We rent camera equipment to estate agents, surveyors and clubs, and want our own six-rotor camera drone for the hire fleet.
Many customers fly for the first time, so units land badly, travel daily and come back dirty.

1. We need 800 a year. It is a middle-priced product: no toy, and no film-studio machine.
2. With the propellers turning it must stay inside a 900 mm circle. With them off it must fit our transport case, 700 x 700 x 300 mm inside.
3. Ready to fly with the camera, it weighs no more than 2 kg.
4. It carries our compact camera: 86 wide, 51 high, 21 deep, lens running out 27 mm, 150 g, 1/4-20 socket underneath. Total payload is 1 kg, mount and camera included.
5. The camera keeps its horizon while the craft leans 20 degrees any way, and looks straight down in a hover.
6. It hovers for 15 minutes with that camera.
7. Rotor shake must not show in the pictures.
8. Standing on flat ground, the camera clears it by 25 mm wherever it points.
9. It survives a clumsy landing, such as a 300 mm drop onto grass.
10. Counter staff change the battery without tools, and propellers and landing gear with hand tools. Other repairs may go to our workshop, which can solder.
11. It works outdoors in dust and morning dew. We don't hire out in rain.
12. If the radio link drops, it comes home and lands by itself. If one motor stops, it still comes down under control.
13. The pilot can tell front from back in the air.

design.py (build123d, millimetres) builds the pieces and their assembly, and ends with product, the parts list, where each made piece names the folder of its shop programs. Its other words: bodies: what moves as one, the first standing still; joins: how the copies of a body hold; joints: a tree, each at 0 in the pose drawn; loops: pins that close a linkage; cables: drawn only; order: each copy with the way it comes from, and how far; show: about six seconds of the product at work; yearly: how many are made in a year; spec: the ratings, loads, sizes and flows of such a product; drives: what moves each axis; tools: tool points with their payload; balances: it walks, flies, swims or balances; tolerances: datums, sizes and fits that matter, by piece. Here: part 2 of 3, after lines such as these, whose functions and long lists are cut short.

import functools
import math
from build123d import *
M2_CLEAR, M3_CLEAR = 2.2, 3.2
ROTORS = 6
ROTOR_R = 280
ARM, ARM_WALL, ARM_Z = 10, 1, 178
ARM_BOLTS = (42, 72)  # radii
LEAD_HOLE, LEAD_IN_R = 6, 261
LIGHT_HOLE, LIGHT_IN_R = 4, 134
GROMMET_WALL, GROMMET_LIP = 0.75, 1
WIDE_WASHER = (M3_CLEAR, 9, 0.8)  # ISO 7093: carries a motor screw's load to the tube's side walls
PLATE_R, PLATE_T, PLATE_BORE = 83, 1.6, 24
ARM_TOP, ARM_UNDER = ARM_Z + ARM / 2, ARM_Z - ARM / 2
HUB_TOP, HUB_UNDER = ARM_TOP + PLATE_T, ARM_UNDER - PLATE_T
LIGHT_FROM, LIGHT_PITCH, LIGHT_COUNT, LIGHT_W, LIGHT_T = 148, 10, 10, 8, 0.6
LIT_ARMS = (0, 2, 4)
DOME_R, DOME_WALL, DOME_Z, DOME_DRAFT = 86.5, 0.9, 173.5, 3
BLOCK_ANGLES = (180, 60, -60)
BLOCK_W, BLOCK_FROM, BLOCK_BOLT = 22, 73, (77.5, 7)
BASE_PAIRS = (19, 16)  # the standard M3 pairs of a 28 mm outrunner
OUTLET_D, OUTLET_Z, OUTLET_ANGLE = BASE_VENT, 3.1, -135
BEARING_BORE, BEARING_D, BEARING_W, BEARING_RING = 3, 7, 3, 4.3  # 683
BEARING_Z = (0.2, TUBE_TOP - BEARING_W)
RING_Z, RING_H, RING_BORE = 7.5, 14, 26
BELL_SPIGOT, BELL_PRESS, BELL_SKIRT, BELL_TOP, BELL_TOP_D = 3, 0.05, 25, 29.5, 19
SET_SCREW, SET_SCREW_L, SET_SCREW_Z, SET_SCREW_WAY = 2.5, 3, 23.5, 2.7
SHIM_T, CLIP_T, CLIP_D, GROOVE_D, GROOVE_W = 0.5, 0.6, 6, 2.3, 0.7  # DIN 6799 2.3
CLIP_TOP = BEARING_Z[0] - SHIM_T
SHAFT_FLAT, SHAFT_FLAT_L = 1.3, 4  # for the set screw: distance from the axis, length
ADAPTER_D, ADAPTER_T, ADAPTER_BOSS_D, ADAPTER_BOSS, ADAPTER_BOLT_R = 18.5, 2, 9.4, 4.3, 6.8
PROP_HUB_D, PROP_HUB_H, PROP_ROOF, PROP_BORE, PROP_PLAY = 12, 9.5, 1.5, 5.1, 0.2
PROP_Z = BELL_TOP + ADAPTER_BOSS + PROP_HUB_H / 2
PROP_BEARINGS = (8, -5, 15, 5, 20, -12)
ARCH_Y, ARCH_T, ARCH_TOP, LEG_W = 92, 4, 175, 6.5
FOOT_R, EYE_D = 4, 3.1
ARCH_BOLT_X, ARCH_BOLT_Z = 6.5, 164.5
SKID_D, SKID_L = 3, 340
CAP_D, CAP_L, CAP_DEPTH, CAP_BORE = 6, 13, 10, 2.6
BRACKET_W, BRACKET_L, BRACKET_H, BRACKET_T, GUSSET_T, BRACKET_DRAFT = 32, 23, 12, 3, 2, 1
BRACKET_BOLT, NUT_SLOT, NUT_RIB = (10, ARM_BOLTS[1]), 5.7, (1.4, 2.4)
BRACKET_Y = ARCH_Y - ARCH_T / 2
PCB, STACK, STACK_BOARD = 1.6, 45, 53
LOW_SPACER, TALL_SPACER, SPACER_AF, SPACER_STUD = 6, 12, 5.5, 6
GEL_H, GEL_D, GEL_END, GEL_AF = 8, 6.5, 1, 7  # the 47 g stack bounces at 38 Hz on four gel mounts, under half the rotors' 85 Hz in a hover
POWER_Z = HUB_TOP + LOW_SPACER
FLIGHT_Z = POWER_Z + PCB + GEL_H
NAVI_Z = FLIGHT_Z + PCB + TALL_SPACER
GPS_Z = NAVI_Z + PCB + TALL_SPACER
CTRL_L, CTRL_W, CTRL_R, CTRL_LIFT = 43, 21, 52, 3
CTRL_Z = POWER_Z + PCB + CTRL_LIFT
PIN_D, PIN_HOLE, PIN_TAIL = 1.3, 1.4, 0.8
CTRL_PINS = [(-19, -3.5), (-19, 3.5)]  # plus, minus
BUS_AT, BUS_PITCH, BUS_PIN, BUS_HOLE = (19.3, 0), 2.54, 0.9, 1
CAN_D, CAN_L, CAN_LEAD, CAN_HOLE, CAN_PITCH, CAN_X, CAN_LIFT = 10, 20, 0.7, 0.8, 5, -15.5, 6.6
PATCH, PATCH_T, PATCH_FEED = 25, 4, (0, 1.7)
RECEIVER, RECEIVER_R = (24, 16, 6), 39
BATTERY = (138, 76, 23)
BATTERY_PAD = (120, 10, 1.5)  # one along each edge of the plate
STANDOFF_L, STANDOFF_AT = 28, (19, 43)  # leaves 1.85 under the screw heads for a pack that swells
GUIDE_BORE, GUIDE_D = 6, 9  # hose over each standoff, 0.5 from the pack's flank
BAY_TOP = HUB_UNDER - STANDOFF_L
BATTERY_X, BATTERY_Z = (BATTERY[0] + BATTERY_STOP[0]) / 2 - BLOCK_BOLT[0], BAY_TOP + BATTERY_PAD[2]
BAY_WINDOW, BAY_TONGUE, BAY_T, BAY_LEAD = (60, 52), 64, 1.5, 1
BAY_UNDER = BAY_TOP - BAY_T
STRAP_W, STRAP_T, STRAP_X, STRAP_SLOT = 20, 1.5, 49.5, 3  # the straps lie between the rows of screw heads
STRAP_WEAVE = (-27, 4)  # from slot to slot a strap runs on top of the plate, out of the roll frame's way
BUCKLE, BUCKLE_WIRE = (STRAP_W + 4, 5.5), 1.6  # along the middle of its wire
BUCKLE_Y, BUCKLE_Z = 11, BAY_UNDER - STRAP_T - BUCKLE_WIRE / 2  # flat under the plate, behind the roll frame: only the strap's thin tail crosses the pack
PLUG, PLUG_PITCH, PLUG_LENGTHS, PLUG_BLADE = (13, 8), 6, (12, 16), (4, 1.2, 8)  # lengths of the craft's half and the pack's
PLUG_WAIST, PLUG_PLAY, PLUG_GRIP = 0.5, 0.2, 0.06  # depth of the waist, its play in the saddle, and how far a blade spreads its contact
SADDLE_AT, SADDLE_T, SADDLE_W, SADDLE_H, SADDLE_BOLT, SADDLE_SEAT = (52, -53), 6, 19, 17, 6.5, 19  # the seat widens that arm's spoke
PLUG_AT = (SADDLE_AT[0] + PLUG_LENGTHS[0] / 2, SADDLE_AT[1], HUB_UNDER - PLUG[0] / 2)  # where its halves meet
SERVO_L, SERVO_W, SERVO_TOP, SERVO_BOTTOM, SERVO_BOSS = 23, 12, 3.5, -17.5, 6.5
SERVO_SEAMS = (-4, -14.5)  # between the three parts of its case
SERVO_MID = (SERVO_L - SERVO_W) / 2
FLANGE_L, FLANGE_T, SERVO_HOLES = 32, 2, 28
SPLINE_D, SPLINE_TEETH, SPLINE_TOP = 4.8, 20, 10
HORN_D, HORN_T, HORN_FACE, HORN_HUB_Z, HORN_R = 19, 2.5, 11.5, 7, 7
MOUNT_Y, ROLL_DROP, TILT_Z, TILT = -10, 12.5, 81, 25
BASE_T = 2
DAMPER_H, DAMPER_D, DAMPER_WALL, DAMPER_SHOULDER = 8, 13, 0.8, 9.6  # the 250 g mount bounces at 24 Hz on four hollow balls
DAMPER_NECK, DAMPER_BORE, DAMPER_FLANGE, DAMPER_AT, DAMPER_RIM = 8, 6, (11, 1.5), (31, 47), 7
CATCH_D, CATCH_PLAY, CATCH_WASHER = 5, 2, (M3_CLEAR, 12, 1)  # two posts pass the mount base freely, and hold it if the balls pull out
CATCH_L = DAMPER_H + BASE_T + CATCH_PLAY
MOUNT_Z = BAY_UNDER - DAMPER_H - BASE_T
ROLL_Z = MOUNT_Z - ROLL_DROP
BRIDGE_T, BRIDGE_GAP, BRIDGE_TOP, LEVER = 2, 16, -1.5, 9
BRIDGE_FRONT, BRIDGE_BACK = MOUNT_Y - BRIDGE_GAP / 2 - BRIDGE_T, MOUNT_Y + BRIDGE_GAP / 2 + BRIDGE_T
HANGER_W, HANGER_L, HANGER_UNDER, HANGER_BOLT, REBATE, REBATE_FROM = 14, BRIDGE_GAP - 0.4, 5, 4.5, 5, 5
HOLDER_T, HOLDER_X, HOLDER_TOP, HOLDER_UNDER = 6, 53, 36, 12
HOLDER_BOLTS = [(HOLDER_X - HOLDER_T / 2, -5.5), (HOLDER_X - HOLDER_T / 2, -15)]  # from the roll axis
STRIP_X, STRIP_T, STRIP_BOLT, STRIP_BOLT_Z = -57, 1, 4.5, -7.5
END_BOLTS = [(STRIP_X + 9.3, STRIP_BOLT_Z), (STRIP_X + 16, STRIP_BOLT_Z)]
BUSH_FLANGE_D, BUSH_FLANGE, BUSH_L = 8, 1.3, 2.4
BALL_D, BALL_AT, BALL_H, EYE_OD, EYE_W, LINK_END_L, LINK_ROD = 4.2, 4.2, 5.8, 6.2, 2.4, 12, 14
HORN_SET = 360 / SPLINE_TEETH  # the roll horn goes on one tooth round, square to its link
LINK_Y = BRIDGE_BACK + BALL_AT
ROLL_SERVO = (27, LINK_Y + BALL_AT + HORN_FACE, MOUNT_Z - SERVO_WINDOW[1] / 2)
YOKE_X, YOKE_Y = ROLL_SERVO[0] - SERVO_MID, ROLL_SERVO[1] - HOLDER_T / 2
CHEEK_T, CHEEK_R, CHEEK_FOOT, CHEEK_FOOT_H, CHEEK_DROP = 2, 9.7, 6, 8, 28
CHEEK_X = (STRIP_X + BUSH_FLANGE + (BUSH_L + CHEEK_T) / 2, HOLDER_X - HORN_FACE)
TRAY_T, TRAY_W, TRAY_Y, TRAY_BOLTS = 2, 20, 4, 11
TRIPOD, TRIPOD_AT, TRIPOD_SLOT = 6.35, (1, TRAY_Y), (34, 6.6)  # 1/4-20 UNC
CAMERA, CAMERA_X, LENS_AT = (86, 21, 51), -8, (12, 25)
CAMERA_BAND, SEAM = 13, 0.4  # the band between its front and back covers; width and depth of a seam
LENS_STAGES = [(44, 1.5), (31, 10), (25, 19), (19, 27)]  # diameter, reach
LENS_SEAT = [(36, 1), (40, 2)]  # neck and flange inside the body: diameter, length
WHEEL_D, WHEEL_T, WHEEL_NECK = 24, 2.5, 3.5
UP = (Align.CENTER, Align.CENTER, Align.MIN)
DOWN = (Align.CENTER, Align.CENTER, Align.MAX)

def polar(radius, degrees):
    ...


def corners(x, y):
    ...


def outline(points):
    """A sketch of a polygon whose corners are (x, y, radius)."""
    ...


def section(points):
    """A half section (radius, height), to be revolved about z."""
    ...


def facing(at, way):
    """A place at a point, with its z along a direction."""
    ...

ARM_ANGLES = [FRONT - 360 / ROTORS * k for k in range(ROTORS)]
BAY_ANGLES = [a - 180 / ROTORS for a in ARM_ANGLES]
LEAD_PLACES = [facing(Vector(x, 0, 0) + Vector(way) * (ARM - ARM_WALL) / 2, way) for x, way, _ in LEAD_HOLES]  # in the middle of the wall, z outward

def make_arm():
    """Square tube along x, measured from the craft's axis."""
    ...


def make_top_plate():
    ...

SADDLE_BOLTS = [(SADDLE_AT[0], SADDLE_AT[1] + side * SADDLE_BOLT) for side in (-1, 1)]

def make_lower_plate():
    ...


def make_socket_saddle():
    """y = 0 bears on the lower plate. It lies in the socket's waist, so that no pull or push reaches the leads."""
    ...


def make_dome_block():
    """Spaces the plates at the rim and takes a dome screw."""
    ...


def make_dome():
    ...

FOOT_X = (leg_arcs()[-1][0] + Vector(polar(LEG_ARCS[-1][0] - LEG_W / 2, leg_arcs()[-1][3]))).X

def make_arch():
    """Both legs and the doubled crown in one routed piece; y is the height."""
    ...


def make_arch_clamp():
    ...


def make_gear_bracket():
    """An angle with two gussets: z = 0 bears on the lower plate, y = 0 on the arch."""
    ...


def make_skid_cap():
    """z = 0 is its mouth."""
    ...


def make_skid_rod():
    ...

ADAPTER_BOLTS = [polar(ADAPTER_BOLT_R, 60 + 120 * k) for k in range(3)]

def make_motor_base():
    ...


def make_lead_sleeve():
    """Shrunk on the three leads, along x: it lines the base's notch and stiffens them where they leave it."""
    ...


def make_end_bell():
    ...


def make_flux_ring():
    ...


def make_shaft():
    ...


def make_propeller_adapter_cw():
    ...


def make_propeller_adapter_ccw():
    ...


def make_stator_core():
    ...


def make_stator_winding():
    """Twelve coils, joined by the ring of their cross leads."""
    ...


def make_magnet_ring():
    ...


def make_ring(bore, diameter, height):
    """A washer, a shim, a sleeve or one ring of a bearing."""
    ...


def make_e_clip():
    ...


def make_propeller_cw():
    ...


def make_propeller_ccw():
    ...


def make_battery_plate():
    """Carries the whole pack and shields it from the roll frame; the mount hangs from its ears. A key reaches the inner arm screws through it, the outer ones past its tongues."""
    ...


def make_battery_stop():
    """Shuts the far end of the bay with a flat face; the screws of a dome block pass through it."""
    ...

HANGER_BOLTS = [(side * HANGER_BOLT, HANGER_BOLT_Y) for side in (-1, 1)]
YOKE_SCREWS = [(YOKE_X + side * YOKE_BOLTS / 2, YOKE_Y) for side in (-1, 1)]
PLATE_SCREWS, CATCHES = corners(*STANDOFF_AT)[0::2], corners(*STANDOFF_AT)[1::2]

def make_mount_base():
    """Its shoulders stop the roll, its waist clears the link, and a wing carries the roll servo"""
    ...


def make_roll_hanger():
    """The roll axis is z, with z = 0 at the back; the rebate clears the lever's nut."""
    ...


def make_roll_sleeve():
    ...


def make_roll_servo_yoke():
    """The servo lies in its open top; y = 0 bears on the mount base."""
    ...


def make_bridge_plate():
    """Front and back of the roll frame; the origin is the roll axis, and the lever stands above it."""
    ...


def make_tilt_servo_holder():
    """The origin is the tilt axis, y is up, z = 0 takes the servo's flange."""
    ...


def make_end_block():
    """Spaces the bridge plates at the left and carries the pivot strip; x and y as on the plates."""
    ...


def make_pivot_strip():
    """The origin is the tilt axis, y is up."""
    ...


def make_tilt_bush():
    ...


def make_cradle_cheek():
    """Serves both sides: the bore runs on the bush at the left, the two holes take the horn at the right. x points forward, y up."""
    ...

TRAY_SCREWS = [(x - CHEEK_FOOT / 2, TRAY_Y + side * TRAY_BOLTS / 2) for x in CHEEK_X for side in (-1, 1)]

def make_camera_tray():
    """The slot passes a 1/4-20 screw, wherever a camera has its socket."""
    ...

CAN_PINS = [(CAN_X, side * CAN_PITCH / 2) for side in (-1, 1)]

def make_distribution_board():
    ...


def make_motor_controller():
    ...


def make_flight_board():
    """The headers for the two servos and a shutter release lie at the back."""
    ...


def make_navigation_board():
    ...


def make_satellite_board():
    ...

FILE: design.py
# ---------------------------------------------------------------- Bought parts

def make_screw(thread, length, head):
    """head: "button" (ISO 7380), "cap" (ISO 4762), "pan" (ISO 7045) or "set" (ISO 4026)."""
    diameter, height, edge = {"button": (1.9 * thread, 0.55 * thread, 0.42 * thread), "cap": (1.9 * thread, thread, 0.1 * thread), "pan": (min(2 * thread, 5.6), 0.8 * thread, 0.4 * thread), "set": (0, 0, 0)}[head]
    with BuildPart() as screw:
        Cylinder(thread / 2, length, align=DOWN)
        chamfer(screw.edges().sort_by(Axis.Z)[0], 0.12 * thread)
        if diameter:
            Cylinder(diameter / 2, height, align=UP)
            fillet(screw.edges().sort_by(Axis.Z)[-1], edge)
        with BuildSketch(Plane.XY.offset(height)):
            if head == "pan":
                Rectangle(thread, 0.25 * thread)
                Rectangle(0.25 * thread, thread)
            else:
                RegularPolygon({"button": 1 / 3, "cap": 3 / 8, "set": 0.26}[head] * thread, 6, major_radius=False)
        extrude(amount=-0.4 * thread, mode=Mode.SUBTRACT)
    return screw.part


def make_nut(thread, flats, height, collar=0):
    with BuildPart() as nut:
        with BuildSketch():
            RegularPolygon(flats / 2, 6, major_radius=False)
        extrude(amount=height)
        if collar:
            with Locations((0, 0, height)):
                Cylinder(0.47 * flats, collar, align=UP)
            fillet(nut.edges().sort_by(Axis.Z)[-1], 0.45 * collar)
        Hole(thread / 2)
    return nut.part


SPACER_THREAD = 5


def make_spacer(height):
    """M3 stud below z = 0 and an M3 thread at the top."""
    with BuildPart() as spacer:
        with BuildSketch():
            RegularPolygon(SPACER_AF / 2, 6, major_radius=False)
        extrude(amount=height)
        Cylinder(3 / 2, SPACER_STUD, align=DOWN)
        with Locations((0, 0, height)):
            Hole(3 / 2, SPACER_THREAD)
    return spacer.part


def make_gel_mount():
    """Stands on z = 0. Each end is a hexagon with an M3 stud, so that a spanner holds it and the gel isn't twisted."""
    with BuildPart() as mount:
        with BuildSketch(Plane.XY, Plane.XY.offset(GEL_H - GEL_END)):
            RegularPolygon(GEL_AF / 2, 6, major_radius=False)
        extrude(amount=GEL_END)
        Cylinder(GEL_D / 2, GEL_H, align=UP)
        with Locations((0, 0, GEL_H / 2)):
            Cylinder(3 / 2, GEL_H + 2 * SPACER_STUD)
    return mount.part


def make_damping_ball():
    """As it sits, buttoned into the mount base below z = 0 and into the battery plate above."""
    neck, bore, shoulder, flange, lip = DAMPER_NECK / 2, DAMPER_BORE / 2, DAMPER_SHOULDER / 2, DAMPER_FLANGE[0] / 2, DAMPER_FLANGE[1]

    def button(z, plate, way):
        rim = z + way * plate
        return [(shoulder, z), (neck, z), (neck, rim), (flange, rim), (flange, rim + way * lip / 3), (neck, rim + way * lip), (bore, rim + way * lip), (bore, z)]

    with BuildPart() as ball:
        with BuildSketch(Plane.XZ):
            with BuildLine():
                Polyline(*button(0, BASE_T, -1))
                Polyline(*button(DAMPER_H, BAY_T, 1))
                for end, middle in ((shoulder, DAMPER_D / 2), (bore, DAMPER_D / 2 - DAMPER_WALL)):
                    ThreePointArc((end, 0), (middle, DAMPER_H / 2), (end, DAMPER_H))
            make_face()
        revolve(axis=Axis.Z)
    return ball.part


def make_grommet(hole):
    """z = 0 is the middle of the wall that it sits in."""
    bore, lip, half = hole / 2 - GROMMET_WALL, hole / 2 + GROMMET_LIP, ARM_WALL / 2
    with BuildPart() as grommet:
        side = [(hole / 2, half), (lip, half), (lip - GROMMET_LIP / 2, half + GROMMET_LIP), (bore, half + GROMMET_LIP)]
        revolve(section([*side, *((r, -z) for r, z in reversed(side))]), Axis.Z)
    return grommet.part


def make_standoff():
    return make_nut(3, SPACER_AF, STANDOFF_L)


def make_power_pin():
    with BuildPart() as pin:
        Cylinder(PIN_D, CTRL_LIFT, align=UP)
        with Locations((0, 0, CTRL_LIFT / 2)):
            Cylinder(PIN_D / 2, CTRL_LIFT + 2 * (PCB + PIN_TAIL))
    return pin.part


def make_bus_header():
    with BuildPart() as header:
        Box(BUS_PITCH, 2 * BUS_PITCH, CTRL_LIFT, align=UP)
        with Locations(*[(0, side * BUS_PITCH / 2, CTRL_LIFT / 2) for side in (-1, 1)]):
            Cylinder(BUS_PIN / 2, CTRL_LIFT + 2 * (PCB + PIN_TAIL))
    return header.part


def make_capacitor():
    """Lies along x above the power stage; z = 0 is the top of the board, x = 0 its two holes."""
    bend = 1.5
    with BuildPart() as can:
        with BuildSketch(Plane.YZ.offset(bend + 0.5)):
            with Locations((0, CAN_LIFT)):
                Circle(CAN_D / 2)
        extrude(amount=CAN_L)
        fillet(can.edges().filter_by(GeomType.CIRCLE), 0.8)
        for _, y in CAN_PINS:
            with BuildLine():
                FilletPolyline((0, y, -PCB - PIN_TAIL), (0, y, CAN_LIFT), (bend + 1, y, CAN_LIFT), radius=bend)
            with BuildSketch(Plane.XY.offset(-PCB - PIN_TAIL)):
                with Locations((0, y)):
                    Circle(CAN_LEAD / 2)
            sweep()
    return can.part


def make_patch_antenna():
    with BuildPart() as patch:
        with BuildSketch():
            RectangleRounded(PATCH, PATCH, 2)
        extrude(amount=PATCH_T)
        with Locations((0, 0, PATCH_T)):
            Box(PATCH - 5, PATCH - 5, 0.1, align=UP)
        with Locations((*PATCH_FEED, PATCH_T + 0.6)):
            Cylinder(0.45, PATCH_T + 0.6 + PCB + PIN_TAIL, align=DOWN)
    return patch.part


def make_block(size, edge):
    """A battery, its pad or a receiver, standing on z = 0."""
    with BuildPart() as block:
        Box(*size, align=UP)
        fillet(block.edges(), edge)
    return block.part


def make_strap():
    """From its eye on the buckle through both slots, up the front flank, over the pack, down the back and through the buckle; its tail folds back and closes on itself over 50 mm."""
    t, flank, top, (front, back) = STRAP_T, BATTERY[1] / 2, BATTERY_Z + BATTERY[2], STRAP_WEAVE
    eye, fold, tip = BUCKLE_Y - BUCKLE[1] / 2, BUCKLE_Y + BUCKLE[1] / 2, top - 2.5
    outside = [(eye, BAY_UNDER - t, 0), (back - t, BAY_UNDER - t, t), (back - t, BAY_TOP, 0), (front + t, BAY_TOP, 0), (front + t, BAY_UNDER - t, t), (-flank - t, BAY_UNDER - t, t),
               (-flank - t, top + t, 2 + t), (flank + t, top + t, 2 + t), (flank + t, tip, 0), (flank + 2 * t, tip, 0), (flank + 2 * t, BAY_UNDER - 2 * t, 2 * t), (fold, BAY_UNDER - 2 * t, 0)]
    inside = [(fold, BAY_UNDER, 0), (flank, BAY_UNDER, 0), (flank, top, 2), (-flank, top, 2), (-flank, BAY_UNDER, 0),
              (front, BAY_UNDER, 0), (front, BAY_TOP + t, t), (back, BAY_TOP + t, t), (back, BAY_UNDER, 0), (eye, BAY_UNDER, 0)]
    with BuildPart() as strap:
        with BuildSketch(Plane.YZ):
            add(outline(outside + inside))
            with Locations((eye, BUCKLE_Z), (fold, BUCKLE_Z)):
                Circle(BUCKLE_WIRE / 2 + t)
                Circle(BUCKLE_WIRE / 2, mode=Mode.SUBTRACT)
        extrude(amount=STRAP_W / 2, both=True)
    return strap.part


def make_buckle():
    """A welded loop of wire, in the plane of x and z."""
    with BuildPart() as buckle:
        with BuildSketch(Plane.XZ, mode=Mode.PRIVATE) as loop:
            RectangleRounded(*BUCKLE, 1.5)
        with BuildSketch(Plane.YZ):
            with Locations((0, BUCKLE[1] / 2)):
                Circle(BUCKLE_WIRE / 2)
        sweep(path=loop.sketch.wire())
    return buckle.part


def plug_blades(less=0):
    """The T: one blade across and one along."""
    width, thick, length = PLUG_BLADE
    with BuildPart() as blades:
        for side, turn in ((1, 90), (-1, 0)):
            with Locations(Pos(side * PLUG_PITCH / 2, 0) * Rot(0, 0, turn)):
                Box(width, thick - less, length, align=UP)
    return blades.part


def make_power_socket():
    """The craft's inlet is the male half: its blades are dead when they are bare. z = 0 meets the pack's half."""
    with BuildPart() as socket:
        Box(*PLUG, PLUG_LENGTHS[0], align=DOWN)
        fillet(socket.edges(), 0.6)
        with BuildSketch(Plane.XY.offset(-PLUG_LENGTHS[0] / 2)):
            Rectangle(*PLUG)
            RectangleRounded(*(size - 2 * PLUG_WAIST for size in PLUG), 1.5, mode=Mode.SUBTRACT)
        extrude(amount=(SADDLE_T + PLUG_PLAY) / 2, both=True, mode=Mode.SUBTRACT)
        add(plug_blades())
    return socket.part


def make_battery_plug():
    """The pack's half is the female one, which shrouds its live contacts; its flanks are ribbed for the fingers."""
    with BuildPart() as plug:
        Box(*PLUG, PLUG_LENGTHS[1], align=UP)
        fillet(plug.edges(), 0.6)
        add(plug_blades(less=PLUG_GRIP), mode=Mode.SUBTRACT)
        with Locations(*[(0, side * PLUG[1] / 2, z) for side in (-1, 1) for z in range(4, PLUG_LENGTHS[1] - 2, 3)]):
            Box(2 * PLUG[0], 0.8, 1.2, mode=Mode.SUBTRACT)
    return plug.part


def make_light_strip():
    with BuildPart() as strip:
        Box(LIGHT_COUNT * LIGHT_PITCH, LIGHT_W, LIGHT_T, align=(Align.MIN, Align.CENTER, Align.MAX))
        with Locations((LIGHT_COUNT * LIGHT_PITCH / 2, 0, -LIGHT_T)), GridLocations(LIGHT_PITCH, 0, LIGHT_COUNT, 1):
            Box(3.5, 2.8, 1.6, align=DOWN)
    return strip.part


def spline_teeth():
    with BuildSketch() as teeth:
        Polygon(*[polar(SPLINE_D / 2 - 0.25 * (k % 2), 180 / SPLINE_TEETH * k) for k in range(2 * SPLINE_TEETH)], align=None)
    return teeth.sketch


def make_servo_case():
    with BuildPart() as case:
        with BuildSketch(Plane.XY.offset(SERVO_BOTTOM)):
            with Locations((SERVO_MID, 0)):
                RectangleRounded(SERVO_L, SERVO_W, 1)
        extrude(amount=SERVO_TOP - SERVO_BOTTOM)
        chamfer(case.edges().group_by(Axis.Z)[0], 0.6)
        for z in SERVO_SEAMS:
            with BuildSketch(Plane.XY.offset(z)):
                with Locations((SERVO_MID, 0)):
                    Rectangle(FLANGE_L, FLANGE_L)
                    RectangleRounded(SERVO_L - SEAM, SERVO_W - SEAM, 0.8, mode=Mode.SUBTRACT)
            extrude(amount=SEAM, mode=Mode.SUBTRACT)
        with BuildSketch(Plane.XY.offset(SERVO_BOTTOM)):  # the sunk heads of its four case screws
            with Locations((SERVO_MID, 0)), GridLocations(SERVO_L - 4.4, SERVO_W - 4.4, 2, 2):
                Circle(1.3)
                Circle(1, mode=Mode.SUBTRACT)
                Rectangle(1.2, 0.3)
                Rectangle(0.3, 1.2)
        extrude(amount=SEAM, mode=Mode.SUBTRACT)
        with BuildSketch():
            with Locations((SERVO_MID, 0)):
                RectangleRounded(FLANGE_L, SERVO_W, 1.5)
                with GridLocations(SERVO_HOLES, 0, 2, 1):
                    Circle(M2_CLEAR / 2, mode=Mode.SUBTRACT)
        extrude(amount=-FLANGE_T)
        with BuildSketch(Plane.XY.offset(SERVO_TOP)):
            Circle(SERVO_W / 2 - 0.3)
            with Locations((SERVO_W / 2, 0)):
                Circle(2.6)
        extrude(amount=SERVO_BOSS - SERVO_TOP)
        Cylinder(SPLINE_D / 2 + 0.05, SERVO_BOSS, align=UP, mode=Mode.SUBTRACT)
    return case.part


def make_servo_output():
    with BuildPart() as output:
        Cylinder(SPLINE_D / 2, HORN_HUB_Z, align=UP)
        extrude(Pos(0, 0, HORN_HUB_Z) * spline_teeth(), SPLINE_TOP - HORN_HUB_Z)
        with Locations((0, 0, SPLINE_TOP)):
            Hole(2 / 2, 6)
    return output.part


def make_servo_horn():
    with BuildPart() as horn:
        revolve(section([(M2_CLEAR / 2, HORN_HUB_Z), (3.8, HORN_HUB_Z), (3.8, HORN_FACE - HORN_T), (HORN_D / 2, HORN_FACE - HORN_T), (HORN_D / 2, HORN_FACE), (M2_CLEAR / 2, HORN_FACE)]), Axis.Z)
        extrude(Pos(0, 0, HORN_HUB_Z) * spline_teeth(), SPLINE_TOP - HORN_HUB_Z, mode=Mode.SUBTRACT)
        with PolarLocations(HORN_R, 4):
            Hole(2 / 2)
    return horn.part


def make_link_ball():
    with BuildPart() as ball:
        with Locations((0, 0, BALL_AT)):
            Sphere(BALL_D / 2)
        Cone(2, 1.4, BALL_AT - 1.4, align=UP)
        Cylinder(BALL_D, BALL_H, align=UP, mode=Mode.INTERSECT)
        Hole(2.05 / 2)
    return ball.part


def make_link_end():
    with BuildPart() as end:
        Cylinder(EYE_OD / 2, EYE_W)
        with BuildSketch(Plane.YZ.offset(BALL_D / 2 + 0.5)):
            Circle(EYE_W / 2 - 0.1)
        with BuildSketch(Plane.YZ.offset(LINK_END_L / 2)):
            Circle(2)
        with BuildSketch(Plane.YZ.offset(LINK_END_L)):
            Circle(2)
        loft(ruled=True)
        Sphere(BALL_D / 2 + 0.03, mode=Mode.SUBTRACT)
        with Locations(facing((LINK_END_L, 0, 0), (1, 0, 0))):
            Hole(2 / 2, 6.5)
    return end.part


def make_link_rod():
    with BuildPart() as rod:
        Cylinder(2 / 2, LINK_ROD, align=DOWN)
    return rod.part


LENS_PLACE = facing((LENS_AT[0], -CAMERA[1] / 2, LENS_AT[1]), (0, -1, 0))


def lens_seat():
    (neck, neck_length), (flange, flange_length) = LENS_SEAT
    with BuildPart() as seat:
        Cylinder(neck / 2, neck_length, align=DOWN)
        with Locations((0, 0, -neck_length)):
            Cylinder(flange / 2, flange_length, align=DOWN)
    return seat.part


def make_camera_body():
    """Stands on z = 0 and looks along -y."""
    width, depth, height = CAMERA
    with BuildPart() as body:
        Box(*CAMERA, align=UP)
        fillet(body.edges().filter_by(Axis.Z), 4)
        fillet(body.edges().group_by(Axis.Z)[-1] + body.edges().group_by(Axis.Z)[0], 1.8)
        for y in (-CAMERA_BAND / 2 - SEAM, CAMERA_BAND / 2):  # seams of the front and back covers
            with BuildSketch(Plane.XZ.offset(y)):
                with Locations((0, height / 2)):
                    Rectangle(width + 2, height + 2)
                    RectangleRounded(width - 2 * SEAM, height - 2 * SEAM, 1.4, mode=Mode.SUBTRACT)
            extrude(amount=SEAM, mode=Mode.SUBTRACT)
        with BuildSketch(Plane.XY.offset(height)):  # zoom ring and power key
            with Locations((-24, 0)):
                Circle(6)
            with Locations((-6, 0)):
                SlotOverall(8, 3.5)
        extrude(amount=0.8)
        with Locations((-24, 0, height)):  # shutter button
            Cylinder(3.8, 1.6, align=UP)
        with BuildSketch(Plane.XZ.offset(depth / 2)):  # flash
            with Locations((width / 2 - 11, height - 6)):
                RectangleRounded(11, 4, 1)
        with BuildSketch(Plane.XZ.offset(0.4 - depth / 2)):  # screen
            with Locations((10, height / 2)):
                RectangleRounded(56, 42, 1.5)
        extrude(amount=-0.4, mode=Mode.SUBTRACT)
        with Locations(LENS_PLACE):
            add(lens_seat(), mode=Mode.SUBTRACT)
        with Locations((TRIPOD_AT[0] - CAMERA_X, TRIPOD_AT[1], 0)):
            Cylinder(TRIPOD / 2, 5.5, align=UP, mode=Mode.SUBTRACT)
    return body.part


def make_camera_lens():
    """A bezel and three barrels, run out along z."""
    with BuildPart() as lens:
        for diameter, reach in LENS_STAGES:
            Cylinder(diameter / 2, reach, align=UP)
            chamfer(lens.edges().sort_by(Axis.Z)[-1], 0.6)
        with Locations((0, 0, LENS_STAGES[-1][1])):
            Cone(4.5, 7, 2, align=DOWN, mode=Mode.SUBTRACT)
        add(lens_seat())
    return lens.part


def make_thumb_screw():
    """z = 0 bears on the tray; the stud points to -z."""
    with BuildPart() as screw:
        with BuildSketch(Plane.XY.offset(WHEEL_NECK)):
            Circle(WHEEL_D / 2)
            Circle(WHEEL_D / 2 - 2.2, mode=Mode.SUBTRACT)
            Rectangle(WHEEL_D - 2, 2.2)
            Rectangle(2.2, WHEEL_D - 2)
        extrude(amount=WHEEL_T)
        Cone(5.5, 3.5, WHEEL_NECK + WHEEL_T, align=UP)
        Cylinder(TRIPOD / 2, TRAY_T + 4.5, align=DOWN)
    return screw.part


# ---------------------------------------------------------------- Places

X, Y, Z = (1, 0, 0), (0, 1, 0), (0, 0, 1)
XN, YN, ZN = (-1, 0, 0), (0, -1, 0), (0, 0, -1)
FLIP = Rot(180, 0, 0)
ARMS = [Rot(0, 0, a) for a in ARM_ANGLES]
MOTORS = [arm * Pos(ROTOR_R, 0, ARM_TOP) for arm in ARMS]
SPINS = [motor * Rot(0, 0, bearing - angle) for motor, bearing, angle in zip(MOTORS, PROP_BEARINGS, ARM_ANGLES)]
MOTOR_BOLTS = [motor * Pos(side * BASE_PAIRS[0] / 2, 0, -ARM) * FLIP for motor in MOTORS for side in (-1, 1)]
BLOCKS = [Rot(0, 0, a) for a in BLOCK_ANGLES]
ENDS = [Rot(0, 0, 0), Rot(0, 0, 180)]  # front and back
CONTROLLERS = [Rot(0, 0, a - 90) * Pos(0, CTRL_R, CTRL_Z) for a in BAY_ANGLES]
POSTS = [Pos(x, y) * Rot(0, 0, math.copysign(30, x * y)) for x, y in corners(STACK / 2, STACK / 2)]
LEGS = [Pos(x, y) for x, y in corners(*STANDOFF_AT)]
BLOCK_BOLTS = [block * Pos(BLOCK_BOLT[0], side * BLOCK_BOLT[1]) for block in BLOCKS for side in (-1, 1)]
STOP_BOLTS, HUB_BOLTS = BLOCK_BOLTS[:2], [arm * Pos(r, 0) for arm in ARMS for r in ARM_BOLTS] + BLOCK_BOLTS[2:]
PLUG_PLACE = Location(Plane(PLUG_AT, x_dir=Z, z_dir=X))
BRACKET_BOLTS = [end * Pos(side * BRACKET_BOLT[0], -BRACKET_BOLT[1]) * Rot(0, 0, 90) for end in ENDS for side in (-1, 1)]
ARCH_BOLTS = [end * Pos(side * ARCH_BOLT_X, 0, ARCH_BOLT_Z) for end in ENDS for side in (-1, 1)]
SKID_ENDS = [(side * FOOT_X, end) for side in (-1, 1) for end in (-1, 1)]


def upright(y):
    """For flat pieces that stand across the craft: x stays, y points up from the roll axis, z points forward from y."""
    return Location(Plane((0, y, ROLL_Z), x_dir=X, z_dir=YN))


def sideways(x):
    """For flat pieces on the tilt axis: x points forward, y up, z to -x."""
    return Location(Plane((x, 0, 0), x_dir=YN, z_dir=XN))


TILT_AXIS = Pos(0, MOUNT_Y, TILT_Z)
CRADLE = TILT_AXIS * Rot(TILT, 0, 0)
CAMERA_AT = CRADLE * Pos(CAMERA_X, 0, -CHEEK_DROP)
SERVOS = [Location(Plane(ROLL_SERVO, x_dir=XN, z_dir=YN)), TILT_AXIS * sideways(HOLDER_X) * Rot(0, 0, 90)]
HORNS = [SERVOS[0] * Rot(0, 0, -HORN_SET), CRADLE * sideways(HOLDER_X)]
LEVER_BALL, HORN_BALL = Vector(0, LINK_Y, ROLL_Z + LEVER), (HORNS[0] * Pos(0, HORN_R, HORN_FACE + BALL_AT)).position
LINK_WAY = (HORN_BALL - LEVER_BALL).normalized()
BALLS = [facing(LEVER_BALL - Vector(0, BALL_AT, 0), Y), facing(HORN_BALL + Vector(0, BALL_AT, 0), YN)]

if __name__ == "__main__":
    arm, dome_block, arch, arch_clamp, gear_bracket = make_arm(), make_dome_block(), make_arch(), make_arch_clamp(), make_gear_bracket()
    skid_rod, skid_cap, light_strip = make_skid_rod(), make_skid_cap(), make_light_strip()
    motor_base, end_bell, flux_ring, shaft = make_motor_base(), make_end_bell(), make_flux_ring(), make_shaft()
    adapter_cw, adapter_ccw = make_propeller_adapter_cw(), make_propeller_adapter_ccw()

    stator_core, stator_winding, magnet_ring, e_clip = make_stator_core(), make_stator_winding(), make_magnet_ring(), make_e_clip()
    outer_ring, inner_ring = make_ring(BEARING_RING + 0.3, BEARING_D, BEARING_W), make_ring(BEARING_BORE, BEARING_RING, BEARING_W)
    shim, washer, wide_washer = make_ring(3.05, 4.2, SHIM_T), make_ring(5.3, 10, 1), make_ring(*WIDE_WASHER)
    lead_grommet, light_grommet, lead_sleeve = make_grommet(LEAD_HOLE), make_grommet(LIGHT_HOLE), make_lead_sleeve()
    propeller_cw, propeller_ccw = make_propeller_cw(), make_propeller_ccw()
    controller, capacitor, power_pin, bus_header = make_motor_controller(), make_capacitor(), make_power_pin(), make_bus_header()
    low_spacer, tall_spacer, gel_mount, standoff = make_spacer(LOW_SPACER), make_spacer(TALL_SPACER), make_gel_mount(), make_standoff()
    guide, grip_pad, strap, buckle = make_ring(GUIDE_BORE, GUIDE_D, STANDOFF_L - 1), make_block(BATTERY_PAD, 0.3), make_strap(), make_buckle()
    damping_ball, catch_post, catch_washer = make_damping_ball(), make_ring(M3_CLEAR, CATCH_D, CATCH_L), make_ring(*CATCH_WASHER)
    bridge_plate, cheek = make_bridge_plate(), make_cradle_cheek()
    servo_case, servo_output, servo_horn, link_ball, link_end = make_servo_case(), make_servo_output(), make_servo_horn(), make_link_ball(), make_link_end()
    screw = functools.cache(make_screw)
    m2_nut, m3_nut, m5_nut, plain_nut = make_nut(2, 4, 1.6, 0.6), make_nut(3, 5.5, 2.4, 1.6), make_nut(5, 8, 4.7, 1.5), make_nut(3, 5.5, 2.4)
    dome_seat = DOME_R - (ARM_Z - DOME_Z - 2.8) * math.tan(math.radians(DOME_DRAFT))

    assembly = Compound(children=[
        Pos(0, 0, HUB_UNDER) * make_lower_plate(),  # Lower plate-1
        Pos(0, 0, ARM_TOP) * make_top_plate(),  # Top plate-1
        ARMS[0] * Pos(0, 0, ARM_Z) * arm,  # Front arm-1
        *[place * Pos(0, 0, ARM_Z) * arm for place in ARMS[1:]],  # Arm
        *[place * Pos(0, 0, ARM_UNDER) * dome_block for place in BLOCKS],  # Dome block
        *[place * Pos(0, 0, HUB_UNDER) * FLIP * screw(3, 18, "button") for place in HUB_BOLTS],  # Hub screw
        *[place * Pos(0, 0, HUB_TOP) * m3_nut for place in HUB_BOLTS + STOP_BOLTS],  # Hub locknut
        Pos(0, 0, DOME_Z) * make_dome(),  # Dome-1
        *[place * facing((dome_seat, 0, ARM_Z), X) * screw(3, 8, "pan") for place in BLOCKS],  # Dome screw
        *[place * Pos(0, 0, ARM_Z) * hole * lead_grommet for place in ARMS for hole in LEAD_PLACES[:2]],  # Lead grommet
        *[ARMS[k] * Pos(0, 0, ARM_Z) * LEAD_PLACES[2] * light_grommet for k in LIT_ARMS],  # Small grommet
        *[ARMS[k] * Pos(LIGHT_FROM, 0, ARM_UNDER) * light_strip for k in LIT_ARMS[:1]],  # Front light strip
        *[ARMS[k] * Pos(LIGHT_FROM, 0, ARM_UNDER) * light_strip for k in LIT_ARMS[1:]],  # Rear light strip

        *[end * Pos(0, -BRACKET_Y, HUB_UNDER) * gear_bracket for end in ENDS],  # Gear bracket
        *[place * Pos(0, 0, HUB_UNDER - BRACKET_T) * FLIP * screw(3, 10, "button") for place in BRACKET_BOLTS],  # Bracket screw
        *[place * Pos(0, 0, ARM_UNDER) * m3_nut for place in BRACKET_BOLTS],  # Bracket locknut
        *[end * Pos(0, -BRACKET_Y, 0) * Rot(90, 0, 0) * arch for end in ENDS],  # Leg arch
        *[end * Pos(0, -BRACKET_Y - ARCH_T, ARCH_BOLT_Z) * Rot(90, 0, 0) * arch_clamp for end in ENDS],  # Arch clamp
        *[place * Pos(0, -BRACKET_Y - ARCH_T - PLATE_T) * Rot(90, 0, 0) * screw(3, 14, "button") for place in ARCH_BOLTS],  # Arch screw
        *[place * Pos(0, BRACKET_T + 0.1 - BRACKET_Y) * Rot(-90, 0, 90) * m3_nut for place in ARCH_BOLTS],  # Arch locknut
        *[facing((side * FOOT_X, 0, FOOT_R), Y) * skid_rod for side in (-1, 1)],  # Skid rod
        *[facing((x, end * (SKID_L / 2 - CAP_DEPTH), FOOT_R), (0, end, 0)) * skid_cap for x, end in SKID_ENDS],  # Skid cap

        *[place * motor_base for place in MOTORS],  # Motor base
        *[place * wide_washer for place in MOTOR_BOLTS],  # Wide washer
        *[place * Pos(0, 0, WIDE_WASHER[2]) * screw(3, 14, "button") for place in MOTOR_BOLTS],  # Motor screw
        *[place * stator_core for place in MOTORS],  # Stator core
        *[place * stator_winding for place in MOTORS],  # Stator winding
        *[place * Rot(0, 0, OUTLET_ANGLE) * lead_sleeve for place in MOTORS],  # Lead sleeve
        *[place * Pos(0, 0, z) * outer_ring for place in MOTORS for z in BEARING_Z],  # Bearing outer ring
        *[place * Pos(0, 0, z) * inner_ring for place in SPINS for z in BEARING_Z],  # Bearing inner ring
        *[place * shaft for place in SPINS],  # Motor shaft
        *[place * Pos(0, 0, CLIP_TOP) * shim for place in SPINS],  # Shim
        *[place * Pos(0, 0, CLIP_TOP - GROOVE_W) * e_clip for place in SPINS],  # Shaft clip
        *[place * end_bell for place in SPINS],  # End bell
        *[place * facing((SHAFT_FLAT + SET_SCREW_L, 0, SET_SCREW_Z), X) * screw(SET_SCREW, SET_SCREW_L, "set") for place in SPINS],  # Set screw
        *[place * Pos(0, 0, RING_Z) * flux_ring for place in SPINS],  # Flux ring
        *[place * magnet_ring for place in SPINS],  # Rotor magnets
        *[place * Pos(0, 0, BELL_TOP) * adapter_cw for place in SPINS[0::2]],  # Propeller adapter CW
        *[place * Pos(0, 0, BELL_TOP) * adapter_ccw for place in SPINS[1::2]],  # Propeller adapter CCW
        *[place * Pos(x, y, BELL_TOP + ADAPTER_T) * screw(2, 6, "cap") for place in SPINS for x, y in ADAPTER_BOLTS],  # Adapter screw
        *[place * Pos(0, 0, PROP_Z) * propeller_cw for place in SPINS[0::2]],  # Propeller CW
        *[place * Pos(0, 0, PROP_Z) * propeller_ccw for place in SPINS[1::2]],  # Propeller CCW
        *[place * Pos(0, 0, PROP_Z + PROP_HUB_H / 2) * washer for place in SPINS],  # Hub washer
        *[place * Pos(0, 0, PROP_Z + PROP_HUB_H / 2 + 1) * m5_nut for place in SPINS],  # Rotor locknut

        *[post * Pos(0, 0, HUB_TOP) * low_spacer for post in POSTS],  # Low spacer
        *[post * Pos(0, 0, ARM_TOP) * FLIP * plain_nut for post in POSTS],  # Stack nut
        Pos(0, 0, POWER_Z) * make_distribution_board(),  # Distribution board-1
        *[place * Pos(x, y, -CTRL_LIFT) * power_pin for place in CONTROLLERS for x, y in CTRL_PINS],  # Power pin
        *[place * Pos(*BUS_AT, -CTRL_LIFT) * bus_header for place in CONTROLLERS],  # Bus header
        *[place * controller for place in CONTROLLERS],  # Motor controller
        *[place * Pos(CAN_X, 0, PCB) * capacitor for place in CONTROLLERS],  # Capacitor
        *[post * Pos(0, 0, POWER_Z + PCB) * gel_mount for post in POSTS],  # Board damper
        Pos(0, 0, FLIGHT_Z) * make_flight_board(),  # Flight board-1
        *[post * Pos(0, 0, z) * FLIP * tall_spacer for z in (NAVI_Z, GPS_Z) for post in POSTS],  # Tall spacer
        Pos(0, 0, NAVI_Z) * make_navigation_board(),  # Navigation board-1
        Pos(0, 0, GPS_Z) * make_satellite_board(),  # Satellite board-1
        Pos(0, 0, GPS_Z + PCB) * make_patch_antenna(),  # Patch antenna-1
        *[post * Pos(0, 0, GPS_Z + PCB) * plain_nut for post in POSTS],  # Top nut
        Pos(-RECEIVER_R, 0, ARM_UNDER) * make_block(RECEIVER, 0.5),  # Receiver-1

        *[leg * Pos(0, 0, BAY_TOP) * standoff for leg in LEGS],  # Standoff
        *[leg * Pos(0, 0, BAY_TOP + 0.5) * guide for leg in LEGS],  # Guide sleeve
        *[leg * Pos(0, 0, ARM_UNDER) * screw(3, 6, "button") for leg in LEGS],  # Standoff screw
        Pos(0, 0, BAY_UNDER) * make_battery_plate(),  # Battery plate-1
        *[Pos(x, y, BAY_UNDER) * FLIP * screw(3, 6, "button") for x, y in PLATE_SCREWS],  # Plate screw
        Pos(-BLOCK_BOLT[0], 0, BAY_TOP) * make_battery_stop(),  # Battery stop-1
        *[place * Pos(0, 0, BAY_UNDER) * FLIP * screw(3, 50, "cap") for place in STOP_BOLTS],  # Stop screw
        Pos(BATTERY_X, 0, BATTERY_Z) * make_block(BATTERY, 2),  # Battery-1
        *[Pos(0, side * (BATTERY[1] - BATTERY_PAD[1]) / 2, BAY_TOP) * grip_pad for side in (-1, 1)],  # Battery pad
        *[Pos(side * STRAP_X, 0) * strap for side in (-1, 1)],  # Battery strap
        *[Pos(side * STRAP_X, BUCKLE_Y, BUCKLE_Z) * Rot(90, 0, 0) * buckle for side in (-1, 1)],  # Strap buckle
        PLUG_PLACE * make_power_socket(),  # Power socket-1
        Location(Plane((SADDLE_AT[0] - SADDLE_T / 2, SADDLE_AT[1], HUB_UNDER), x_dir=Y, z_dir=X)) * make_socket_saddle(),  # Socket saddle-1
        *[Pos(x, y, HUB_UNDER - SADDLE_H) * FLIP * screw(2, 25, "cap") for x, y in SADDLE_BOLTS],  # Saddle screw
        *[Pos(x, y, ARM_UNDER) * m2_nut for x, y in SADDLE_BOLTS],  # Saddle locknut
        PLUG_PLACE * make_battery_plug(),  # Battery plug-1

        *[Pos(x, y, MOUNT_Z + BASE_T) * damping_ball for x, y in corners(*DAMPER_AT)],  # Mount damper
        Pos(0, 0, MOUNT_Z) * make_mount_base(),  # Mount base-1
        *[Pos(x, y, BAY_UNDER) * FLIP * catch_post for x, y in CATCHES],  # Catch post
        *[Pos(x, y, BAY_UNDER - CATCH_L) * FLIP * catch_washer for x, y in CATCHES],  # Catch washer
        *[Pos(x, y, BAY_UNDER - CATCH_L - CATCH_WASHER[2]) * FLIP * screw(3, 25, "button") for x, y in CATCHES],  # Catch screw
        upright(MOUNT_Y + HANGER_L / 2) * make_roll_hanger(),  # Roll hanger-1
        *[Pos(x, y, MOUNT_Z + BASE_T) * screw(2, 8, "pan") for x, y in HANGER_BOLTS],  # Hanger screw
        Pos(YOKE_X, ROLL_SERVO[1], MOUNT_Z) * Rot(90, 0, 0) * make_roll_servo_yoke(),  # Roll servo yoke-1
        *[Pos(x, y, MOUNT_Z + BASE_T) * screw(2, 6, "pan") for x, y in YOKE_SCREWS],  # Yoke screw
        *[place * servo_case for place in SERVOS],  # Servo case
        *[place * Pos(SERVO_MID + side * SERVO_HOLES / 2, 0, -FLANGE_T) * FLIP * screw(2, 6, "pan") for place in SERVOS for side in (-1, 1)],  # Servo screw
        *[place * servo_output for place in HORNS],  # Servo output
        *[place * servo_horn for place in HORNS],  # Servo horn
        *[place * Pos(0, 0, HORN_FACE) * screw(2, 6, "pan") for place in HORNS],  # Horn screw
        *[place * link_ball for place in BALLS],  # Link ball
        BALLS[0] * Pos(0, 0, BALL_H) * screw(2, 12, "pan"),  # Lever screw-1
        BALLS[1] * Pos(0, 0, BALL_H) * screw(2, 8, "pan"),  # Link screw-1
        facing((0, BRIDGE_BACK - BRIDGE_T, ROLL_Z + LEVER), YN) * m2_nut,  # Lever locknut-1
        *[Location(Plane(at, x_dir=LINK_WAY * way, z_dir=Y)) * link_end for at, way in ((LEVER_BALL, 1), (HORN_BALL, -1))],  # Link end
        facing((LEVER_BALL + HORN_BALL + LINK_WAY * LINK_ROD) / 2, LINK_WAY) * make_link_rod(),  # Link rod-1
        *[upright(y) * bridge_plate for y in (BRIDGE_FRONT + BRIDGE_T, BRIDGE_BACK)],  # Bridge plate
        upright(BRIDGE_BACK - BRIDGE_T) * make_roll_sleeve(),  # Roll sleeve-1
        upright(BRIDGE_FRONT) * screw(3, 25, "button"),  # Roll pivot screw-1
        upright(BRIDGE_BACK) * FLIP * m3_nut,  # Pivot locknut-1
        *[upright(BRIDGE_FRONT) * Pos(x, z) * screw(2, 25, "cap") for x, z in HOLDER_BOLTS + END_BOLTS],  # Bridge screw
        *[upright(BRIDGE_BACK) * Pos(x, z) * FLIP * m2_nut for x, z in HOLDER_BOLTS + END_BOLTS],  # Bridge locknut
        upright(BRIDGE_BACK - BRIDGE_T) * make_end_block(),  # End block-1
        TILT_AXIS * sideways(HOLDER_X) * make_tilt_servo_holder(),  # Tilt servo holder-1
        TILT_AXIS * sideways(STRIP_X) * make_pivot_strip(),  # Pivot strip-1
        *[facing((STRIP_X - STRIP_T, MOUNT_Y + side * STRIP_BOLT, ROLL_Z + STRIP_BOLT_Z), XN) * screw(2, 6, "pan") for side in (-1, 1)],  # Strip screw
        TILT_AXIS * sideways(STRIP_X) * FLIP * make_tilt_bush(),  # Tilt bush-1
        TILT_AXIS * sideways(STRIP_X + BUSH_FLANGE + BUSH_L) * FLIP * screw(3, 10, "button"),  # Tilt pivot screw-1
        TILT_AXIS * sideways(STRIP_X - STRIP_T) * m3_nut,  # Pivot locknut-2
        *[CRADLE * sideways(x) * cheek for x in CHEEK_X],  # Cradle cheek
        *[CRADLE * sideways(CHEEK_X[1] - CHEEK_T) * Pos(0, side * HORN_R) * screw(2, 5, "pan") for side in (-1, 1)],  # Cheek screw
        CRADLE * Pos(0, 0, -CHEEK_DROP - TRAY_T) * make_camera_tray(),  # Camera tray-1
        *[CRADLE * Pos(x, y, -CHEEK_DROP - TRAY_T) * FLIP * screw(2, 6, "pan") for x, y in TRAY_SCREWS],  # Tray screw
        CAMERA_AT * make_camera_body(),  # Camera body-1
        CAMERA_AT * LENS_PLACE * make_camera_lens(),  # Camera lens-1
        CRADLE * Pos(*TRIPOD_AT, -CHEEK_DROP - TRAY_T) * FLIP * make_thumb_screw(),  # Thumb screw-1
    ])


# ---------------------------------------------------------------- Product

def copies(name, *numbers):
    return [f"{name}-{n}" for n in numbers]


def each(name, count):
    return copies(name, *range(1, count + 1))


def made(folder, material, finish):
    return {"folder": folder, "material": material, "finish": finish}


def thread(male, d, pitch, start, end):
    return {"male": male, "d": d, "pitch": pitch, "from": start, "to": end}


def spacer(name, height, grams):
    return {"bought": name, "material": "PA6", "finish": BLACK, "grams": grams,
            "threads": [thread(True, 3, 0.5, (0, 0, 0), (0, 0, -SPACER_STUD)), thread(False, 3, 0.5, (0, 0, height), (0, 0, height - SPACER_THREAD))]}


def put(names, way=None, travel=20):
    step = {"put": [names] if isinstance(names, str) else names}
    return step | {"from": tuple(way), "travel": travel} if way else step


def along(place, way):
    """A direction of a place, in the craft's frame."""
    return (place * Pos(*way)).position - place.position


def group(name, *steps):
    return {"group": name, "steps": list(steps)}


# The flat frame pieces and the legs are glass-epoxy without copper, routed by the board house and varnished to seal their cut edges.
# Only the battery plate is phenolic, which the shop's own router can give its lead-in
GLASS_EPOXY, LAMINATE, ACETAL, ALUMINIUM = "FR4", "phenolic laminate", "acetal (POM)", "aluminium 6061-T6"
BLACK, BLACK_ANODISED, GREEN = "#151515 plastic", "#17181b anodised aluminium", "#35561f anodised aluminium"
STATOR = "frameless outrunner motor set 2211, 12 slots 14 poles, 760 rpm/V, 14.8 V 10 A 110 W, sensorless"
BEARING = "BEARING 683 ZZ C3"  # shielded, 3 x 7 x 3, with 8 to 23 microns of radial clearance: the two press fits take about 9
SERVO = "micro servo 23 x 12, 5 V 0.6 A, 0.25 N m, with gearbox and potentiometer"
BALL_LINK, COMPACT = "ball link M2", "compact digital camera with its own cell"
STRAP = "hook-and-loop strap 20 x 275 with a steel buckle"
BUTTON = {length: {"bought": f"ISO7380 M3x{length}"} for length in (6, 10, 14, 18, 25)}
PAN = {length: {"bought": f"ISO7045 M2x{length}"} for length in (5, 6, 8, 12)}
NYLON_NUT = {"bought": "ISO4032 M3", "material": "PA6", "finish": BLACK}
M2_NUT, M3_NUT = {"bought": "ISO10511 M2"}, {"bought": "ISO10511 M3"}

PIECES = {
    "Lower plate": made("lower_plate", GLASS_EPOXY, BLACK),
    "Top plate": made("top_plate", GLASS_EPOXY, BLACK),
    "Front arm": made("arm", "aluminium 6063-T6", "#b5281c anodised aluminium"),
    "Arm": made("arm", "aluminium 6063-T6", BLACK_ANODISED),
    "Dome block": made("dome_block", ACETAL, BLACK),
    "Dome": made("dome", "ASA", "#0c0e16 plastic"),
    "Gear bracket": made("gear_bracket", "PA6-GF30", BLACK),
    "Leg arch": made("leg_arch", GLASS_EPOXY, "#55585a plastic"),
    "Arch clamp": made("arch_clamp", GLASS_EPOXY, BLACK),
    "Skid cap": made("skid_cap", "rubber EPDM", "black rubber"),
    "Motor base": made("motor_base", ALUMINIUM, GREEN),
    "End bell": made("end_bell", ALUMINIUM, GREEN),
    "Flux ring": made("flux_ring", "mild steel S235", "brass"),
    "Motor shaft": made("motor_shaft", "stainless steel 420", "stainless steel"),
    "Propeller adapter CW": made("propeller_adapter_cw", ALUMINIUM, BLACK_ANODISED),
    "Propeller adapter CCW": made("propeller_adapter_ccw", ALUMINIUM, BLACK_ANODISED),
    "Propeller CW": made("propeller_cw", "PA6-GF30", "#222326 plastic"),
    "Propeller CCW": made("propeller_ccw", "PA6-GF30", "#222326 plastic"),
    "Distribution board": made("distribution_board", "FR4", BLACK),
    "Motor controller": made("motor_controller", "FR4", "#b3201a plastic"),
    "Flight board": made("flight_board", "FR4", "#b3201a plastic"),
    "Navigation board": made("navigation_board", "FR4", "#b3201a plastic"),
    "Satellite board": made("satellite_board", "FR4", BLACK),
    "Battery plate": made("battery_plate", LAMINATE, BLACK),
    "Battery stop": made("battery_stop", ACETAL, BLACK),
    "Socket saddle": made("socket_saddle", ACETAL, BLACK),
    "Mount base": made("mount_base", GLASS_EPOXY, BLACK),
    "Roll hanger": made("roll_hanger", ACETAL, BLACK),
    "Roll servo yoke": made("roll_servo_yoke", ACETAL, BLACK),
    "Roll sleeve": made("roll_sleeve", "brass C360", "brass"),
    "Bridge plate": made("bridge_plate", GLASS_EPOXY, "#3a3c3e plastic"),
    "End block": made("end_block", ACETAL, BLACK),
    "Tilt servo holder": made("tilt_servo_holder", ACETAL, BLACK),
    "Pivot strip": made("pivot_strip", GLASS_EPOXY, "#3a3c3e plastic"),
    "Tilt bush": made("tilt_bush", "brass C360", "brass"),
    "Cradle cheek": made("cradle_cheek", ACETAL, BLACK),
    "Camera tray": made("camera_tray", GLASS_EPOXY, BLACK),

    "Skid rod": {"bought": "pultruded carbon rod 3 x 340", "material": "carbon fibre", "finish": "#2a2b2d plastic", "grams": 3.7},
    "Stator core": {"bought": STATOR, "material": "steel", "finish": "steel", "grams": 14},
    "Stator winding": {"bought": STATOR, "material": "copper", "finish": "copper", "grams": 8.5},
    "Rotor magnets": {"bought": STATOR, "material": "neodymium", "finish": "nickel", "grams": 8},
    "Bearing outer ring": {"bought": BEARING, "material": "steel", "finish": "steel"},
    "Bearing inner ring": {"bought": BEARING, "material": "steel", "finish": "steel"},
    "Shim": {"bought": "shim washer 3 x 4.2 x 0.5", "material": "brass", "finish": "brass", "grams": 0.03},
    "Shaft clip": {"bought": "DIN6799 2.3"},
    "Set screw": {"bought": "ISO4026 M2.5x3"},
    "Adapter screw": {"bought": "ISO4762 M2x6", "finish": "blackened steel"},
    "Hub washer": {"bought": "ISO7089 M5", "finish": "blackened steel"},
    "Rotor locknut": {"bought": "ISO7040 M5", "finish": "blackened steel"},
    "Front light strip": {"bought": "self-adhesive LED strip 100 mm, red, 15 V 0.6 W", "finish": "#e0543c plastic", "grams": 1.5},
    "Rear light strip": {"bought": "self-adhesive LED strip 100 mm, blue, 15 V 0.6 W", "finish": "#38365e plastic", "grams": 1.5},
    "Low spacer": spacer("nylon hexagon spacer M3 x 6, stud and thread", LOW_SPACER, 0.2),
    "Tall spacer": spacer("nylon hexagon spacer M3 x 12, stud and thread", TALL_SPACER, 0.4),
    "Standoff": {"bought": "aluminium hexagon standoff M3 x 28, tapped through", "material": "aluminium", "finish": BLACK_ANODISED, "grams": 1.4,
                 "threads": [thread(False, 3, 0.5, (0, 0, 0), (0, 0, STANDOFF_L))]},
    "Guide sleeve": {"bought": "silicone hose 6 x 9, cut to 27", "material": "silicone", "finish": "black rubber", "grams": 1.1},
    "Board damper": {"bought": "silicone gel mount 7 x 8, Shore 00 35, 0.67 N/mm (0.14 in shear), two M3 x 6 studs", "finish": "black rubber", "grams": 1.4,
                     "threads": [thread(True, 3, 0.5, (0, 0, 0), (0, 0, -SPACER_STUD)), thread(True, 3, 0.5, (0, 0, GEL_H), (0, 0, GEL_H + SPACER_STUD))]},
    "Mount damper": {"bought": "hollow damping ball 13 x 8 for 8 mm holes, 30 Shore A, 1.45 N/mm (0.43 in shear)", "material": "silicone", "finish": "black rubber", "grams": 0.7},
    "Catch post": {"bought": "aluminium spacer sleeve 3.2 x 5 x 12", "material": "aluminium", "finish": BLACK_ANODISED, "grams": 0.4},
    "Catch washer": {"bought": "mudguard washer 3.2 x 12 x 1", "material": "stainless steel", "finish": "stainless steel", "grams": 0.8},
    "Stack nut": NYLON_NUT,
    "Top nut": NYLON_NUT,
    "Dome screw": {"bought": "ISO7045 M3x8", "material": "PA6", "finish": BLACK},
    "Wide washer": {"bought": "wide washer 3.2 x 9 x 0.8 to ISO 7093", "material": "stainless steel", "finish": "blackened steel", "grams": 0.35},
    "Lead grommet": {"bought": "rubber grommet 4.5 x 6 x 8 for a 1 mm wall", "material": "rubber EPDM", "finish": "black rubber", "grams": 0.1},
    "Lead sleeve": {"bought": "heat-shrink sleeve 6 / 3, cut to 10", "material": "rubber EPDM", "finish": "black rubber", "grams": 0.04},
    "Small grommet": {"bought": "rubber grommet 2.5 x 4 x 6 for a 1 mm wall", "material": "rubber EPDM", "finish": "black rubber", "grams": 0.05},
    "Power pin": {"bought": "tinned solder pin 1.3 with a 3 mm collar, 20 A", "material": "brass", "finish": "tin", "grams": 0.2},
    "Bus header": {"bought": "pin header 1 x 2, 2.54 pitch", "finish": BLACK, "grams": 0.1},
    "Capacitor": {"bought": "electrolytic capacitor 470 uF 35 V, low ESR, 10 x 20", "finish": "#2c2c30 plastic", "grams": 2.6},
    "Patch antenna": {"bought": "ceramic GPS patch antenna 25 x 25 x 4, self-adhesive", "material": "ceramic", "finish": "#e6bfa6 plastic", "grams": 9},
    "Receiver": {"bought": "radio receiver 2.4 GHz with sum signal, 5 V 0.04 A", "finish": BLACK, "grams": 5},
    "Battery": {"bought": "lithium polymer battery pack 4S, 14.8 V 5 Ah 25 C, with balancer lead", "finish": "#22261f plastic", "grams": 500},
    "Battery pad": {"bought": "self-adhesive non-slip strip of cellular rubber 120 x 10 x 1.5", "material": "rubber EPDM", "finish": "black rubber", "grams": 1},
    "Battery strap": {"bought": STRAP, "material": "fabric", "finish": "black fabric", "grams": 3.3, "flexible": True},
    "Strap buckle": {"bought": STRAP, "material": "stainless steel", "finish": "stainless steel", "grams": 0.9},
    "Power socket": {"bought": "T-plug, keyed, 60 A, male half with a waist", "finish": "#d02a20 plastic", "grams": 2.5},
    "Battery plug": {"bought": "T-plug, keyed, 60 A, female half on the pack", "finish": "#d02a20 plastic", "grams": 2.5},
    "Servo case": {"bought": SERVO, "finish": "#4a4744 plastic", "grams": 12},
    "Servo output": {"bought": SERVO, "finish": "brass", "grams": 1, "threads": [thread(False, 2, 0.4, (0, 0, SPLINE_TOP), (0, 0, SPLINE_TOP - 6))]},
    "Servo horn": {"bought": "aluminium servo disc 19, 20 teeth", "material": "aluminium", "finish": BLACK_ANODISED, "grams": 2,
                   "threads": [thread(False, 2, 0.4, (*polar(HORN_R, a), HORN_FACE), (*polar(HORN_R, a), HORN_FACE - HORN_T)) for a in range(0, 360, 90)]},
    "Link ball": {"bought": BALL_LINK, "material": "brass", "finish": "brass", "grams": 0.3},
    "Link end": {"bought": BALL_LINK, "material": "PA6", "finish": BLACK, "grams": 0.2, "threads": [thread(False, 2, 0.4, (LINK_END_L, 0, 0), (LINK_END_L - 6.5, 0, 0))]},
    "Link rod": {"bought": f"ROD M2x{LINK_ROD}"},
    "Camera body": {"bought": COMPACT, "finish": "#9a9870 paint", "grams": 125,
                    "threads": [thread(False, TRIPOD, 1.27, (TRIPOD_AT[0] - CAMERA_X, TRIPOD_AT[1], 0), (TRIPOD_AT[0] - CAMERA_X, TRIPOD_AT[1], 5.5))]},
    "Camera lens": {"bought": COMPACT, "finish": "#26241f paint", "grams": 25},
    "Thumb screw": {"bought": "camera thumb screw 1/4-20 with a spoked wheel", "material": "aluminium", "finish": BLACK_ANODISED, "grams": 3,
                    "threads": [thread(True, TRIPOD, 1.27, (0, 0, 0), (0, 0, -TRAY_T - 4.5))]},
    "Hub screw": BUTTON[18], "Bracket screw": BUTTON[10], "Arch screw": BUTTON[14], "Motor screw": BUTTON[14], "Standoff screw": BUTTON[6],
    "Roll pivot screw": BUTTON[25], "Tilt pivot screw": BUTTON[10], "Stop screw": {"bought": "ISO4762 M3x50", "finish": "blackened steel"},
    "Plate screw": BUTTON[6], "Catch screw": BUTTON[25], "Saddle screw": {"bought": "ISO4762 M2x25"}, "Saddle locknut": M2_NUT,
    "Hanger screw": PAN[8], "Link screw": PAN[8], "Lever screw": PAN[12], "Bridge screw": {"bought": "ISO4762 M2x25"},
    "Yoke screw": PAN[6], "Servo screw": PAN[6], "Horn screw": PAN[6], "Strip screw": PAN[6], "Cheek screw": PAN[5], "Tray screw": PAN[6],
    "Hub locknut": M3_NUT, "Bracket locknut": M3_NUT, "Arch locknut": M3_NUT, "Pivot locknut": M3_NUT, "Lever locknut": M2_NUT, "Bridge locknut": M2_NUT,
}

NUMBERS = range(1, ROTORS + 1)
ARM_NAMES = ["Front arm-1", *each("Arm", ROTORS - 1)]
PROPELLERS = [f"Propeller {'CW' if n % 2 else 'CCW'}-{(n + 1) // 2}" for n in NUMBERS]
ADAPTERS = [f"Propeller adapter {'CW' if n % 2 else 'CCW'}-{(n + 1) // 2}" for n in NUMBERS]
LIGHTS = ["Front light strip-1", *each("Rear light strip", 2)]


def rotor_body(n):
    singles = ("Motor shaft", "Shim", "Shaft clip", "End bell", "Set screw", "Flux ring", "Rotor magnets", "Hub washer", "Rotor locknut")
    return [*(f"{name}-{n}" for name in singles), *copies("Bearing inner ring", 2 * n - 1, 2 * n), *copies("Adapter screw", 3 * n - 2, 3 * n - 1, 3 * n), ADAPTERS[n - 1], PROPELLERS[n - 1]]

def rotor_joins(n):
    return [[f"Stator core-{n}", f"Motor base-{n}", "glue"], [f"Motor shaft-{n}", f"End bell-{n}", "press"], [f"End bell-{n}", f"Flux ring-{n}", "press"],
            [f"End bell-{n}", f"Flux ring-{n}", "glue"],  # retaining compound on the spigot
            [f"Rotor magnets-{n}", f"Flux ring-{n}", "glue"],
            [f"Lead sleeve-{n}", f"Motor base-{n}", "glue"],  # bedded in its notch with the stator's epoxy, so that no pull reaches the winding
            [f"Capacitor-{n}", f"Motor controller-{n}", "solder"],  # a bead of silicone under the can, against shaking, is left undrawn
            *([f"Bearing outer ring-{k}", f"Motor base-{n}", "press"] for k in (2 * n - 1, 2 * n)),
            *([f"Bearing inner ring-{k}", f"Motor shaft-{n}", "press"] for k in (2 * n - 1, 2 * n)),  # both rings are tight, so the bearings are ordered with C3 clearance
            *([pin, board, "solder"] for pin in (*copies("Power pin", 2 * n - 1, 2 * n), f"Bus header-{n}") for board in ("Distribution board-1", f"Motor controller-{n}"))]
